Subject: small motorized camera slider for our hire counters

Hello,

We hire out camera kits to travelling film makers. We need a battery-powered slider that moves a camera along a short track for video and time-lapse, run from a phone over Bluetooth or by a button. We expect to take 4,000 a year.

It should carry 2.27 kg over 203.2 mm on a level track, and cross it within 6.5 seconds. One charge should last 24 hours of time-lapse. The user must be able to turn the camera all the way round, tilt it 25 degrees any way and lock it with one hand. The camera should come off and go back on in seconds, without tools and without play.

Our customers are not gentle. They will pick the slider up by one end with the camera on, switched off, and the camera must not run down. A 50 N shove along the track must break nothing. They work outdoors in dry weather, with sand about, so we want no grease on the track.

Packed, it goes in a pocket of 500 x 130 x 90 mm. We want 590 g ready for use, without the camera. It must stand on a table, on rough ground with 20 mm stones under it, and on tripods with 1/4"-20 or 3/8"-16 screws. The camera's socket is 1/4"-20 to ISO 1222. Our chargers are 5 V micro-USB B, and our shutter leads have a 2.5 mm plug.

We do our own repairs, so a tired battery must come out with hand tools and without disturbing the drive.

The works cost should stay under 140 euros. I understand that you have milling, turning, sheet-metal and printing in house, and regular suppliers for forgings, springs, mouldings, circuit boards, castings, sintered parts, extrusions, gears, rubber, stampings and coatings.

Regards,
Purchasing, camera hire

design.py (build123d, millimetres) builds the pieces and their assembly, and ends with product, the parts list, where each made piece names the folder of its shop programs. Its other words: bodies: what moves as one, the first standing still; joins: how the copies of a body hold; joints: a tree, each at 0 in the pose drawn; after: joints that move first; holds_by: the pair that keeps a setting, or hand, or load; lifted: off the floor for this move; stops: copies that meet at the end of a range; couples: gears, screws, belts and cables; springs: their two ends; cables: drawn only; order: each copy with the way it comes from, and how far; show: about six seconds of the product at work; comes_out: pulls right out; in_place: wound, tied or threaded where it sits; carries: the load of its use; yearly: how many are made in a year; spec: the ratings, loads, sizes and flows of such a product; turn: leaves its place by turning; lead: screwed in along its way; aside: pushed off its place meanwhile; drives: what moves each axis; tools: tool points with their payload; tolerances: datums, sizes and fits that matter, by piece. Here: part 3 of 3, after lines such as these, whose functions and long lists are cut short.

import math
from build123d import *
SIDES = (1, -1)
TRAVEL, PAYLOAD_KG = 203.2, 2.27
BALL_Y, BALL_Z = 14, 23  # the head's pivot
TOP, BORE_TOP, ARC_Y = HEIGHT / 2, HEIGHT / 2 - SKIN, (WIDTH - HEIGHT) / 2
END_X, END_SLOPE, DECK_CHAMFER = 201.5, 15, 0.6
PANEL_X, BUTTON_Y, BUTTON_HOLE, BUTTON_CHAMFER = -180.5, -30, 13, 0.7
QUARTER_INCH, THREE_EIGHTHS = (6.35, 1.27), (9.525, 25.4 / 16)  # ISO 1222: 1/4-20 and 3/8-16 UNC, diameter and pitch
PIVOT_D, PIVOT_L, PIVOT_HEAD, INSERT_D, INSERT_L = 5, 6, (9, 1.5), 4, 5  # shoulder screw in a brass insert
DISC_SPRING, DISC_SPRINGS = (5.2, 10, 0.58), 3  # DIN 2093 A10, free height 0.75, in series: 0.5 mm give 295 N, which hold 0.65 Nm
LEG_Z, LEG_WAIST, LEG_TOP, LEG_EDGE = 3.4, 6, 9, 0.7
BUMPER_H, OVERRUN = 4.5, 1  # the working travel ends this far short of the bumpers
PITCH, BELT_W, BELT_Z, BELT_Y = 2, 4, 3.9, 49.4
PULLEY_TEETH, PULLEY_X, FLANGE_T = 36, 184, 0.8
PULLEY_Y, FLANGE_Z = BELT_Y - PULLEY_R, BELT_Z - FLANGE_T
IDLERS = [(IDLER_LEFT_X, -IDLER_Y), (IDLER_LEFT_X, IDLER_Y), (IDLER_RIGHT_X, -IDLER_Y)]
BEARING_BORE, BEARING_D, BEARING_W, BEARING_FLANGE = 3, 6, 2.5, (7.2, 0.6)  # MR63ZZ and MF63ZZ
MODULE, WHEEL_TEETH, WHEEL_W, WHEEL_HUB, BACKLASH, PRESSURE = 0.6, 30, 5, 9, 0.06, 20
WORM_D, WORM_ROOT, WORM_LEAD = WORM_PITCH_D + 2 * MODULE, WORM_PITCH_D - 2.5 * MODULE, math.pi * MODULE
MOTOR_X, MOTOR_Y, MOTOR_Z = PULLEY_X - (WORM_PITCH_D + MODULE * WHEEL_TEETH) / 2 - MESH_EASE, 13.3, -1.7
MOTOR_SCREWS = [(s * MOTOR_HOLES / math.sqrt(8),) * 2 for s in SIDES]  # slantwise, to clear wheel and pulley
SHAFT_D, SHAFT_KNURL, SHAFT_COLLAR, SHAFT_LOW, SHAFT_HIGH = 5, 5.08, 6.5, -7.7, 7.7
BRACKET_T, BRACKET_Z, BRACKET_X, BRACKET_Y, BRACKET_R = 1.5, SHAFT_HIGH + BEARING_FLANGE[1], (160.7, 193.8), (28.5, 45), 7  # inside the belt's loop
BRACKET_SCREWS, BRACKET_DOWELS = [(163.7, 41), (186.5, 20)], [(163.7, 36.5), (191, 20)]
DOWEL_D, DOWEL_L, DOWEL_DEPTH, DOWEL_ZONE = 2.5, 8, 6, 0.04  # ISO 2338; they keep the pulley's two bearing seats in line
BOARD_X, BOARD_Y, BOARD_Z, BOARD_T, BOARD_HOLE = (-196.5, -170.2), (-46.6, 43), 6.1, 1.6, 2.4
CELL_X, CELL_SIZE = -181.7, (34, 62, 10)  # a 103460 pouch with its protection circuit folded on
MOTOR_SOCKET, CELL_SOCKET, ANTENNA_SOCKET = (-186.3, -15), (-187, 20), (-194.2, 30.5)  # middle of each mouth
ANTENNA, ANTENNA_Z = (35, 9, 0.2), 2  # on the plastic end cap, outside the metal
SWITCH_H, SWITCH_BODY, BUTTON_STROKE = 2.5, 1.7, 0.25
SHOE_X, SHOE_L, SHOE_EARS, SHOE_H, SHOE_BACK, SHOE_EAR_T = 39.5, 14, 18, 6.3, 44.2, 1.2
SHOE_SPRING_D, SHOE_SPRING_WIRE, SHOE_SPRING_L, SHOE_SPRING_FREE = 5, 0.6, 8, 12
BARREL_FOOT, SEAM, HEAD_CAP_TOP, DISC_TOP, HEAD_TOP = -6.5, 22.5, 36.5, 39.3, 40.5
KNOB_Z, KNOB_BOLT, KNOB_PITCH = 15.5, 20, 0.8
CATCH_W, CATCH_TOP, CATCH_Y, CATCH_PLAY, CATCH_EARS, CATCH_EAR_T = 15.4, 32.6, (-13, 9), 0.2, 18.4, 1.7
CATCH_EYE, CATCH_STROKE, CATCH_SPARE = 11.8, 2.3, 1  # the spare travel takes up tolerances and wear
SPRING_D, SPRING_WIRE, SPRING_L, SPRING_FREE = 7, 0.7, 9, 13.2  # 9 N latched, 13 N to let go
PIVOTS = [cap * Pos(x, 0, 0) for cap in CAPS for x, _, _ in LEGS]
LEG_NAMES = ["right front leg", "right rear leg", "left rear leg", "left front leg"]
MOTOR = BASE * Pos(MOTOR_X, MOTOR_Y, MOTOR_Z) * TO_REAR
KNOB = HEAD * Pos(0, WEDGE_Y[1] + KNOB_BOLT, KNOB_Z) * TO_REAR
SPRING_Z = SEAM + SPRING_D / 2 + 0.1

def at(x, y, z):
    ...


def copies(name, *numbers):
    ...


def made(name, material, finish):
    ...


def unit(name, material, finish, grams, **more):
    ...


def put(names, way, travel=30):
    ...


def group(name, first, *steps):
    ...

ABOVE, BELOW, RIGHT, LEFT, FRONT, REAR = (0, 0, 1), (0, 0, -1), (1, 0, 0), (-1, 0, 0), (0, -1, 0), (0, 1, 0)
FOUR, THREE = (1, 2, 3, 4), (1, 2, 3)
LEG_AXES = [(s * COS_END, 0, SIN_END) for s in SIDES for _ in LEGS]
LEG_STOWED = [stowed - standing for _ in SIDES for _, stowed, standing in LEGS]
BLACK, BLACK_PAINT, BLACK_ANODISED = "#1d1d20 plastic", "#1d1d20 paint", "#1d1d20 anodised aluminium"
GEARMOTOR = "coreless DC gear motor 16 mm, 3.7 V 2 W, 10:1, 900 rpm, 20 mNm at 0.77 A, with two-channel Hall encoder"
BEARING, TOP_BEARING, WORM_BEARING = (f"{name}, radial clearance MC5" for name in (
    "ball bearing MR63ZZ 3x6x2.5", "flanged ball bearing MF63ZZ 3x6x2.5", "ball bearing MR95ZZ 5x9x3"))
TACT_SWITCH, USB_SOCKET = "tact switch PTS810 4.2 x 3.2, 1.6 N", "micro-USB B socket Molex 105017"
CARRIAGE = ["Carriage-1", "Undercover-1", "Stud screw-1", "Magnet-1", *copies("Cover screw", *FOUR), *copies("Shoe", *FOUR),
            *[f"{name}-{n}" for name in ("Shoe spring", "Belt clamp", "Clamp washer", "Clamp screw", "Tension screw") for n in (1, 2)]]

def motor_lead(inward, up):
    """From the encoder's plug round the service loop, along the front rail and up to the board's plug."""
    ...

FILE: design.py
def dowelled(seat_z, dowel_z):
    """Datums: the face where tray and bracket meet, the pulley's bearing seat and a dowel hole. Seat and dowel holes have a close position tolerance."""
    (x, y), holes = BRACKET_SCREWS[1], [[PULLEY_X, round(PULLEY_Y, 2), seat_z], *[[*place, dowel_z] for place in BRACKET_DOWELS]]
    return {"datums": [[x, y + 1.8, BRACKET_Z], *holes[:2]], "features": [{"at": hole, "position": DOWEL_ZONE} for hole in holes]}


product = {
    "name": "Motorized camera slider",
    "yearly": 4000,
    "pieces": {
        **made("Frame", "aluminium 6063-T6", "#626a76 anodised aluminium"),
        **made("Tripod pad", "aluminium A380", BLACK_PAINT),
        **made("Plinth", "PC-ABS", BLACK),
        **made("Foot", "rubber EPDM", "black rubber"),
        **made("End cap", "PA6-GF30", BLACK),
        **made("Leg", "PA6-GF30", BLACK),
        **made("Leg tip", "TPE", "#747476 plastic"),
        **made("Hub cover", "PC-ABS", BLACK),
        **made("Cell tray", "PC-ABS V0", "#54575e plastic"),
        **made("Drive tray", "PC-ABS V0", "#54575e plastic"),
        **made("Bumper", "rubber EPDM", "black rubber"),
        **made("Idler pin", "stainless steel 303", "stainless steel"),
        **made("Idler", "acetal (POM)", "white plastic"),
        **made("Pulley shaft", "stainless steel 303", "stainless steel"),
        **made("Worm wheel", "acetal (POM)", "white plastic"),
        **made("Pulley", "acetal (POM)", "white plastic"),
        **made("Motor bracket", "aluminium 5052-H32", "aluminium"),
        **made("Worm", "stainless steel 303", "stainless steel"),
        **made("Worm housing", "aluminium 6061-T6", "aluminium"),
        **made("Worm collar", "stainless steel 303", "stainless steel"),
        **made("Board", "FR4", "green plastic"),
        **made("Button", "PC-ABS", "#343842 plastic"),
        **made("Light guide", "PC", "white plastic"),
        **made("Bezel", "PC-ABS", BLACK),
        **made("Carriage", "aluminium A380", "#38383c paint"),
        **made("Undercover", "PC-ABS", BLACK),
        **made("Shoe", "acetal (POM)", BLACK),  # runs dry: the bearing grade with 20% PTFE
        **made("Shoe spring", "stainless steel 304", "stainless steel"),
        **made("Belt clamp", "PA6-GF30", BLACK),
        **made("Ball stud", "aluminium 6061-T6", BLACK_ANODISED),
        **made("Head body", "aluminium A380", BLACK_PAINT),
        **made("Clamp cup", "PA6-GF30", BLACK),
        **made("Wedge", "aluminium 6061-T6", "aluminium"),
        **made("Thrust plate", "aluminium 7075-T6", "aluminium"),
        **made("Head cap", "PA6-GF30", BLACK),
        **made("Knob", "PA6-GF30", "#5c5c5e plastic"),
        **made("Knob collar", "PC-ABS", BLACK),
        **made("Catch", "PA6-GF30", BLACK),
        **made("Catch spring", "stainless steel 304", "stainless steel"),
        **made("Camera disc", "aluminium 6061-T6", BLACK_ANODISED),
        **made("Camera pad", "TPE", "black rubber"),
        **made("Camera screw", "stainless steel 303", "stainless steel"),
        "Pad screw": {"bought": "ISO7380 M3x6 with nylon locking patch", "finish": "blackened steel"},
        **{name: {"bought": "ISO7380 M2.5x8"} for name in ("Cap screw", "Cover screw", "Clamp screw", "Head screw")},
        **{name: {"bought": "TAPPING 2.2x9.5"} for name in ("Bracket screw", "Board screw", "Plinth screw")},
        "Stud screw": {"bought": "ISO7380 M5x12 with nylon locking patch"},
        "Motor screw": {"bought": "ISO4762 M2x16"},
        "Plate screw": {"bought": "ISO4762 M2x8"},
        "Dowel": {"bought": "ISO2338 2.5x8"},
        "Magnet": {"bought": "MAGNET 6x3"},
        "Tension screw": {"bought": "ISO4026 M3x12"},
        "Knob bolt": {"bought": "ISO4017 M5x20"},
        "Insert": {"bought": "INSERT M3x5"},
        "Friction washer": {"bought": "NYLON M6"},
        "Disc spring": unit("disc spring washer DIN 2093 A10, 10 x 5.2 x 0.5", "spring steel", "blackened steel", 0.2),
        "Shim": unit("hardened shim washer DIN 988, 5 x 10 x 0.5", "spring steel", "steel", 0.23),
        "Pivot screw": unit("low-head shoulder screw, shoulder 5 x 6, M3 with locking patch", "stainless steel", "stainless steel", 2, threads=[
            {"male": True, "d": 3, "pitch": 0.5, "from": [0, 0, 0], "to": [0, 0, -INSERT_L]}]),
        "Clamp washer": {"bought": "ISO7089 M2.5"},
        "Inner ring": unit(BEARING, "steel", "steel", 0.1),
        "Outer ring": unit(BEARING, "steel", "steel", 0.2),
        "Top inner ring": unit(TOP_BEARING, "steel", "steel", 0.1),
        "Top outer ring": unit(TOP_BEARING, "steel", "steel", 0.25),
        "Worm inner ring": unit(WORM_BEARING, "steel", "steel", 0.2),
        "Worm outer ring": unit(WORM_BEARING, "steel", "steel", 0.4),
        "Gearmotor": unit(GEARMOTOR, "steel", "steel", 28, threads=[
            {"male": False, "d": 2, "pitch": 0.4, "from": [x, y, 0], "to": [x, y, -4.5]} for x, y in MOTOR_SCREWS]),
        "Gearmotor shaft": unit(GEARMOTOR, "steel", "steel", 0.95),
        "Belt": unit("open-ended GT2 timing belt, 4 mm wide, glass cord", "rubber", "black rubber", 4.5),
        "Cable strip": unit("self-adhesive EPDM foam strip 3 x 2", "foam", "black foam", 0.25),
        "Cell tape": unit("stretch-release battery tape, 12 wide, 0.2 thick, with pull tab", "plastic", "white plastic", 0.1),
        "Cell": unit("lithium polymer cell 103460, 3.7 V 2300 mAh, with protection circuit and 10k NTC thermistor", "lithium polymer", "aluminium", 41),
        "USB socket": unit(USB_SOCKET, "stainless steel", "stainless steel", 0.2),
        "USB tongue": unit(USB_SOCKET, "plastic", BLACK, 0.05),
        "Shutter jack": unit("2.5 mm three-pole jack socket", "plastic", BLACK, 0.4),
        "Motor socket": unit("JST GH 6-way header SM06B-GHS-TB", "plastic", "white plastic", 0.2),
        "Motor plug": unit("JST GH 6-way plug GHR-06V-S", "plastic", "white plastic", 0.1),
        "Encoder socket": unit("JST GH 6-way header BM06B-GHS-TBT", "plastic", "white plastic", 0.2),
        "Antenna": unit("self-adhesive 2.4 GHz flexible antenna Molex 146153, 35 x 9", "plastic", BLACK, 0.3),
        "Antenna socket": unit("U.FL socket Hirose U.FL-R-SMT-1", "brass", "gold", 0.02),
        "Antenna plug": unit("U.FL plug Hirose U.FL-LP-088", "brass", "gold", 0.05),
        "Cell socket": unit("JST GH 3-way header SM03B-GHS-TB", "plastic", "white plastic", 0.1),
        "Cell plug": unit("JST GH 3-way plug GHR-03V-S", "plastic", "white plastic", 0.1),
        "Switch": unit(TACT_SWITCH, "plastic", "steel", 0.05),
        "Switch plunger": unit(TACT_SWITCH, "plastic", BLACK, 0.01),
        "Camera": unit("mirrorless camera with 28 mm lens", "plastic", "#b4b4b6 plastic", 690, prop=True, threads=[
            {"male": False, "d": QUARTER_INCH[0], "pitch": QUARTER_INCH[1], "from": [0, 0, 0], "to": [0, 0, 6.5]}]),
    },

    "bodies": {
        "frame": ["Frame-1"],
        "carriage": [*CARRIAGE, "Ball stud-1"],  # the rear shoes follow the rail by tenths
        # Wedge and cup slacken by a few tenths inside the head when the knob is opened
        "head": ["Head body-1", "Clamp cup-1", "Wedge-1", "Thrust plate-1", "Head cap-1", "Catch spring-1", *copies("Plate screw", *FOUR),
                 *copies("Head screw", 1, 2)],
        "knob": ["Knob bolt-1", "Knob-1", "Knob collar-1"],
        "catch": ["Catch-1"],
        "disc": ["Camera disc-1", "Camera pad-1", "Camera screw-1"],
        "camera": ["Camera-1"],
        "pulley": ["Pulley shaft-1", "Worm wheel-1", "Pulley-1", "Inner ring-4", "Top inner ring-1"],
        "worm": ["Gearmotor shaft-1", "Worm-1", "Worm collar-1", *copies("Worm inner ring", 1, 2)],
        "button": ["Button-1", "Switch plunger-1"],
        **{f"idler {n}": [f"Idler-{n}", f"Outer ring-{n}"] for n in THREE},
        **{name: [f"Leg-{n}", f"Leg tip-{n}", f"Hub cover-{n}"] for n, name in zip(FOUR, LEG_NAMES)},
    },
    "joins": [
        *[[f"Foot-{n}", f"Plinth-{(n + 1) // 2}", "glue"] for n in FOUR],
        *[[f"Insert-{n}", f"End cap-{(n + 1) // 2}", "press"] for n in FOUR],  # knurled and set in hot
        *[[f"Leg tip-{n}", f"Leg-{n}", "overmould"] for n in FOUR],
        *[[f"Hub cover-{n}", f"Leg-{n}", "glue"] for n in FOUR],  # adhesive tape
        ["Bumper-1", "Drive tray-1", "snap"], ["Bumper-2", "Cell tray-1", "snap"],
        *[[f"Idler pin-{n}", tray, "press"] for n, tray in zip(THREE, ("Cell tray-1", "Cell tray-1", "Drive tray-1"))],
        *[[f"Inner ring-{n}", f"Idler pin-{n}", "press"] for n in THREE],
        *[[f"Outer ring-{n}", f"Idler-{n}", "press"] for n in THREE],
        *[[name, "Drive tray-1", "press"] for name in ("Dowel-1", "Dowel-2", "Outer ring-4")], ["Top outer ring-1", "Motor bracket-1", "press"],
        *[[name, "Pulley shaft-1", "press"] for name in ("Inner ring-4", "Top inner ring-1", "Worm wheel-1", "Pulley-1")],
        *[[f"Worm {side} ring-{n}", seat, "press"] for side, seat in (("inner", "Worm-1"), ("outer", "Worm housing-1")) for n in (1, 2)],
        ["Worm collar-1", "Worm-1", "glue"], ["Encoder socket-1", "Gearmotor-1", "solder"],
        ["Magnet-1", "Carriage-1", "glue"], ["Antenna-1", "End cap-2", "glue"], ["Antenna plug-1", "Antenna socket-1", "press"],
        *[join for n in (1, 2) for join in ([f"Cell tape-{n}", "Cell tray-1", "glue"], ["Cell-1", f"Cell tape-{n}", "glue"])],
        *[[name, "Board-1", "solder"] for name in ("USB socket-1", "Shutter jack-1", "Motor socket-1", "Cell socket-1", "Antenna socket-1", "Switch-1")],
        # The plugs latch
        ["Motor plug-1", "Motor socket-1", "press"], ["Motor plug-2", "Encoder socket-1", "press"], ["Cell plug-1", "Cell socket-1", "press"],
        ["Light guide-1", "Frame-1", "glue"], ["Bezel-1", "Frame-1", "glue"], ["Cable strip-1", "Frame-1", "glue"],
        ["Knob-1", "Knob bolt-1", "overmould"], ["Knob collar-1", "Knob-1", "glue"],
        ["Camera screw-1", "Camera disc-1", "press"], ["Camera pad-1", "Camera disc-1", "glue"],
    ],
    "joints": [
        {"name": "slide", "type": "slide", "on": "frame", "moves": "carriage", "at": at(0, 0, 0), "axis": RIGHT,
         "range": [-TRAVEL / 2 - OVERRUN, TRAVEL / 2 + OVERRUN]},
        {"name": "pulley", "type": "hinge", "on": "frame", "moves": "pulley", "at": at(PULLEY_X, PULLEY_Y, MOTOR_Z), "axis": ABOVE},
        {"name": "worm", "type": "hinge", "on": "frame", "moves": "worm", "at": at(MOTOR_X, PULLEY_Y, MOTOR_Z), "axis": REAR},
        *[{"name": f"idler {n}", "type": "hinge", "on": "frame", "moves": f"idler {n}", "at": at(x, y, BELT_Z + BELT_W / 2), "axis": ABOVE}
          for n, (x, y) in zip(THREE, IDLERS)],
        # The camera stays on for aiming, and comes off only to fold the head past 60 degrees
        {"name": "head", "type": "ball", "on": "carriage", "moves": "head", "at": at(0, BALL_Y, BALL_Z), "axis": ABOVE,
         "range": {"tilt": [-30, 30], "lean": [-90, 28], "turn": [-180, 180]}, "after": {"lock": 180, "camera": 1440},
         "holds_by": ["Clamp cup-1", "Ball stud-1"]},
        {"name": "lock", "type": "screw", "on": "head", "moves": "knob", "at": list(KNOB.position), "axis": REAR, "pitch": KNOB_PITCH,
         "range": [0, 12 * 360], "comes_out": True},
        # With the disc out, the catch goes on by CATCH_SPARE until its ears meet the cap
        {"name": "release", "type": "slide", "on": "head", "moves": "catch", "at": at(0, BALL_Y, BALL_Z + SPRING_Z), "axis": REAR, "range": [0, CATCH_STROKE]},
        {"name": "disc", "type": "slide", "on": "head", "moves": "disc", "at": at(0, BALL_Y, BALL_Z + HEAD_CAP_TOP), "axis": ABOVE, "range": [0, 15],
         "after": {"release": CATCH_STROKE}, "comes_out": True, "holds_by": ["Catch-1", "Camera screw-1"]},
        {"name": "camera", "type": "screw", "on": "disc", "moves": "camera", "at": at(0, BALL_Y, BALL_Z + HEAD_TOP), "axis": ABOVE,
         "pitch": QUARTER_INCH[1], "range": [0, 1440], "comes_out": True},
        # The button rests on the switch, and can lift off it by BUTTON_FLOAT
        {"name": "button", "type": "slide", "on": "frame", "moves": "button", "at": at(PANEL_X, BUTTON_Y, TOP), "axis": BELOW,
         "range": [0, BUTTON_STROKE], "holds_by": ["Switch-1", "Switch plunger-1"]},
        *[{"name": name, "type": "hinge", "on": "frame", "moves": name, "at": list((pivot * Pos(0, 0, LEG_WAIST)).position), "axis": axis,
           "range": sorted([0, stowed]), "lifted": True, "holds_by": [f"Friction washer-{n}", f"Leg-{n}"]}
          for n, name, pivot, axis, stowed in zip(FOUR, LEG_NAMES, PIVOTS, LEG_AXES, LEG_STOWED)],
    ],
    "stops": [
        *[{"joint": "slide", "at": s * (TRAVEL / 2 + OVERRUN), "between": ["Carriage-1", f"Bumper-{n}"]} for n, s in zip(FOUR, SIDES)],
        *[{"joint": name, "at": angle, "between": [f"Leg-{n}", f"End cap-{(n + 1) // 2}"]}
          for n, name, stowed in zip(FOUR, LEG_NAMES, LEG_STOWED) for angle in (0, stowed)],
        {"joint": "release", "at": 0, "between": ["Catch-1", "Camera screw-1"]},
        {"joint": "release", "at": CATCH_STROKE, "between": ["Catch-1", "Head cap-1"]},
    ],
    # Power runs from worm to wheel, pulley, belt and carriage; the chain is written from the driven axis backward
    "couples": [
        {"follows": "pulley", "drive": "slide", "ratio": 360 / (PULLEY_TEETH * PITCH), "between": ["Pulley-1", "Belt clamp-1"], "belt": "Belt-1"},
        {"follows": "worm", "drive": "pulley", "ratio": WHEEL_TEETH, "between": ["Worm-1", "Worm wheel-1"]},
        *[{"follows": f"idler {n}", "drive": "pulley", "between": [f"Idler-{n}", "Pulley-1"], "belt": "Belt-1"} for n in THREE],
    ],
    # 20 mNm x 30 x 0.37 (the efficiency of worm and belt) on the pulley's 11.46 mm gives 19 N, and the bridge's 0.83 A limit 21 N.
    # The full load asks 9 N against the sprung shoes' friction and 1 N to speed up in 0.1 s. The worm locks itself:
    # a push of 50 N on the carriage puts 64 N on one of its bearings (85 allowed) and 95 MPa on the bracket's leg (193), and none on the motor.
    "drives": [{"joint": "slide", "by": ["Gearmotor-1", "Gearmotor shaft-1"], "rated": 15, "peak": 21, "speed": 36}],
    "tools": [{"on": "Camera disc-1", "at": at(0, BALL_Y, BALL_Z + HEAD_TOP), "payload_kg": PAYLOAD_KG}],
    "carries": [{"on": ["Camera disc-1"], "newtons": round(9.81 * PAYLOAD_KG, 1)}],
    "springs": [{"copy": "Catch spring-1", "from": ["catch", at(0, BALL_Y + CATCH_Y[1], BALL_Z + SPRING_Z)],
                 "to": ["head", at(0, BALL_Y + CATCH_Y[1] + SPRING_L, BALL_Z + SPRING_Z)]},
                *[{"copy": f"Shoe spring-{n}", "from": ["carriage", at(s * SHOE_X, SHOE_BACK, 0)],
                   "to": ["carriage", at(s * SHOE_X, SHOE_BACK - SHOE_SPRING_L, 0)]} for n, s in zip(FOUR, SIDES)]],
    # Rails: VBUS, 5 V 0.3 A from the micro-USB socket to the TP4056 charger; VBAT, 3.7 V 1 A from the cell through a 1.5 A fuse;
    #   +3V0, 30 mA from the MCP1700 for the Bluetooth controller, the home sensor and the LEDs; SWITCHED, 3 V 10 mA from +3V0 through a transistor,
    #   for the encoder and the current limit.
    # Motor: a transistor bridge that a comparator chops at 0.83 A, by the red and black leads in the front rail; the plugs bear 1 A.
    # Encoder: controller inputs, by the four-core cable there. Home sensor: controller input, on the board. Antenna: by its coaxial lead.
    # Button: controller input, which stops a move; held, it turns bridge and encoder off, and the slider then draws 12 uA.
    # Thermistor: charger's TEMP input, by the cell's third lead.
    # Focus and shutter: two optocouplers to the jack, on the board. There is no brake, and no cable goes to the carriage.
    "cables": [
        *[{"d": d, "finish": f"{colour} plastic", "through": motor_lead(inward, up)}
          for inward, up, d, colour in ((0, 0, 2, "dark grey"), (1.6, 2.5, 1, "red"), (2.7, 4.5, 1, "black"))],
        {"d": 1.1, "finish": "black plastic", "through": [
            ["frame", at(ANTENNA_SOCKET[0], ANTENNA_SOCKET[1] - 3, BOARD_Z - 1.7), FRONT],
            ["frame", at(ANTENNA_SOCKET[0] + 1.2, -6, ANTENNA_Z), FRONT],
            ["frame", at(ANTENNA_SOCKET[0] - 2.3, -9.5, ANTENNA_Z), LEFT],
            ["frame", at(1.3 - END_X, -6, ANTENNA_Z), REAR],
            ["frame", at(1.3 - END_X, 0, ANTENNA_Z), REAR]]},
        *[{"d": 1, "finish": f"{colour} plastic", "through": [
            ["frame", at(CELL_SOCKET[0] + dx, CELL_SIZE[1] / 2, -5), REAR],
            ["frame", at(CELL_SOCKET[0] + dx, CELL_SIZE[1] / 2 + 5, -0.7), ABOVE],
            ["frame", at(CELL_SOCKET[0] + dx, CELL_SIZE[1] / 2, BOARD_Z - 2), FRONT],
            ["frame", at(CELL_SOCKET[0] + dx, CELL_SOCKET[1] + 3, BOARD_Z - 2), FRONT]]} for dx, colour in ((-1.25, "red"), (0, "black"), (1.25, "white"))],
    ],
    # Motor and tension screws go in with threadlocker; pad and stud screws, whose grip is short, are bought with a locking patch.
    # Worm, wedge and knob bolt are greased. The belt is tensioned to 12 N.
    "order": [
        {"put": ["Frame-1"]},
        {"put": ["Light guide-1", "Button-1"], "path": [[0, 0, -6], [-40, 0, 0]]},
        group("board", ["Board-1"], put(["Switch-1", "Switch plunger-1"], ABOVE), put(["USB socket-1", "USB tongue-1"], BELOW),
              put(["Shutter jack-1", "Motor socket-1", "Cell socket-1", "Antenna socket-1"], BELOW),
              {"put": ["Motor plug-1"], "path": [[0, -5, 0], [0, 0, -20]]}, put(["Cell plug-1"], REAR)),
        *[group(f"idler {n}", [f"Idler-{n}"], put([f"Inner ring-{n}", f"Outer ring-{n}"], ABOVE)) for n in THREE],
        group("cell tray", ["Cell tray-1"], put(copies("Idler pin", 1, 2), ABOVE), put(["@idler 1"], ABOVE), put(["@idler 2"], ABOVE),
              put(["Bumper-2"], RIGHT), put(copies("Cell tape", 1, 2), ABOVE), put(["Cell-1"], ABOVE), put(["@board"], ABOVE),
              put(copies("Board screw", *THREE), ABOVE)),
        *[group(f"sprung shoe {n}", [f"Shoe-{n + 2}"], put([f"Shoe spring-{n}"], FRONT)) for n in (1, 2)],
        group("carriage", ["Carriage-1"], put(["Stud screw-1"], BELOW), put(["Magnet-1"], BELOW), put(copies("Shoe", 1, 2), BELOW),
              put(["@sprung shoe 1"], BELOW), put(["@sprung shoe 2"], BELOW), put(copies("Belt clamp", 1, 2), BELOW),
              put(copies("Clamp washer", 1, 2), BELOW), put(copies("Clamp screw", 1, 2), BELOW), put(["Tension screw-1"], RIGHT),
              put(["Tension screw-2"], LEFT), put(["Undercover-1"], BELOW), put(copies("Cover screw", *FOUR), BELOW)),
        group("pulley", ["Pulley shaft-1"], put(["Worm wheel-1"], ABOVE), put(["Pulley-1"], ABOVE)),
        group("worm", ["Worm housing-1"], put(["Worm inner ring-2", "Worm outer ring-2"], REAR), put(["Worm-1"], REAR),
              put(["Worm inner ring-1", "Worm outer ring-1"], FRONT), put(["Worm collar-1"], FRONT)),
        group("motor", ["Gearmotor-1", "Gearmotor shaft-1"], put(["Encoder socket-1"], RIGHT)),
        group("gearbox", ["Motor bracket-1"], put(["Top inner ring-1", "Top outer ring-1"], BELOW), put(["@pulley"], BELOW),
              {**put(["@worm"], FRONT), "lead": WORM_LEAD, "at": list(MOTOR.position)}, put(["@motor"], FRONT),
              put(copies("Motor screw", 1, 2), REAR)),
        group("drive tray", ["Drive tray-1"], put(copies("Dowel", 1, 2), ABOVE), put(["Idler pin-3"], ABOVE), put(["@idler 3"], ABOVE),
              put(["Bumper-1"], LEFT), put(["Inner ring-4", "Outer ring-4"], ABOVE), put(["@gearbox"], ABOVE),
              put(copies("Bracket screw", 1, 2), ABOVE)),
        # Trays and carriage stand in a row on a sled. The belt drops over the open wheels and into the clamps, the motor is plugged in,
        # and the sled feeds all of it into the frame, with the leads at the height of their groove.
        group("train", ["@cell tray"], put(["@carriage"], ABOVE), put(["@drive tray"], ABOVE), put(["Belt-1"], ABOVE),
              {"put": ["Motor plug-2"], "path": [[0, 5, 0], [4, 0, 0], [0, 0, 20]]}),
        put(["@train"], RIGHT, 420),
        put(copies("Plinth", 1, 2), BELOW),
        put(copies("Plinth screw", *FOUR), BELOW),
        put(copies("Foot", *FOUR), BELOW),
        {"put": ["Cable strip-1"], "in_place": "threaded"},  # pressed in from the window, with the carriage run aside
        put(["Tripod pad-1"], BELOW),
        {**put(copies("Pad screw", *FOUR), ABOVE), "aside": {name: [-80, 0, 0] for name in CARRIAGE}},  # the motor runs the carriage aside
        group("knob", ["Knob bolt-1"], put(["Knob-1"], REAR), put(["Knob collar-1"], FRONT)),
        group("head cap", ["Head cap-1"], put(["Catch-1"], BELOW), put(["Catch spring-1"], BELOW)),
        group("head", ["Head body-1"], put(["Ball stud-1"], ABOVE, 50), put(["Clamp cup-1"], ABOVE), put(["Wedge-1"], ABOVE),
              put(["Thrust plate-1"], ABOVE), put(copies("Plate screw", *FOUR), ABOVE), put(["@head cap"], ABOVE),
              put(copies("Head screw", 1, 2), ABOVE), put(["@knob"], REAR)),
        put(["@head"], ABOVE),  # its screw waits in the carriage, and is driven through the 3/8-16 socket
        put(["Bezel-1"], FRONT),
        {"put": ["Antenna plug-1"], "path": [[0, 0, -2], [-20, 0, 0]]},
        group("end cap 1", ["End cap-1"], put(copies("Insert", 1, 2), LEG_AXES[0])),
        group("end cap 2", ["End cap-2"], put(copies("Insert", 3, 4), LEG_AXES[2]), put(["Antenna-1"], RIGHT)),
        *[step for n, way in ((1, RIGHT), (2, LEFT)) for step in (put([f"@end cap {n}"], way), put(copies("Cap screw", 2 * n - 1, 2 * n), way))],
        # The springs lie in the leg's pocket by turns hollow side down and up
        *[step for n, axis in zip(FOUR, LEG_AXES) for step in (
            group(f"leg {n}", [f"Leg-{n}"], put([f"Leg tip-{n}"], axis), put([f"Shim-{n}"], axis),
                  *[put([f"Disc spring-{n + 4 * k}"], axis) for k in range(DISC_SPRINGS)]),
            *[put([name], axis) for name in (f"Friction washer-{n}", f"@leg {n}", f"Pivot screw-{n}", f"Hub cover-{n}")])],
        group("disc", ["Camera disc-1"], put(["Camera screw-1"], BELOW), put(["Camera pad-1"], ABOVE)),
        {**put(["@disc"], ABOVE), "aside": {"Catch-1": [0, CATCH_STROKE, 0]}},
        put(["Camera-1"], ABOVE),
    ],
    "show": [
        {"move": {"button": BUTTON_STROKE, "lock": 180}, "seconds": 0.4},
        {"move": {"button": 0, "head.turn": 25, "head.lean": 10}, "light": True, "seconds": 0.8},
        {"move": {"lock": 0}, "seconds": 0.3},
        {"move": {"slide": -TRAVEL / 2}, "seconds": 2.9},
        {"move": {"slide": TRAVEL / 2}, "seconds": 5.7, "steady": True},
    ],
    # Tray and bracket each have their seat for the pulley's bearing and both dowel holes cut in one set-up, so the seats lie within 0.05 of one line
    "tolerances": {"Drive tray": dowelled(SHAFT_LOW - BEARING_W / 2, BRACKET_Z - DOWEL_DEPTH / 2),
                   "Motor bracket": dowelled(BRACKET_Z + BRACKET_T / 2, BRACKET_Z + BRACKET_T / 2)},
    "spec": {"grams": 590, "volts": 3.7, "watts": 0.35, "run_hours": 24, "loads": [{"joint": "slide", "newtons": 21}],
             "mates": [["Camera screw-1", "1/4-20"], ["Tripod pad-1", "1/4-20"], ["Tripod pad-1", "3/8-16"]]},
}
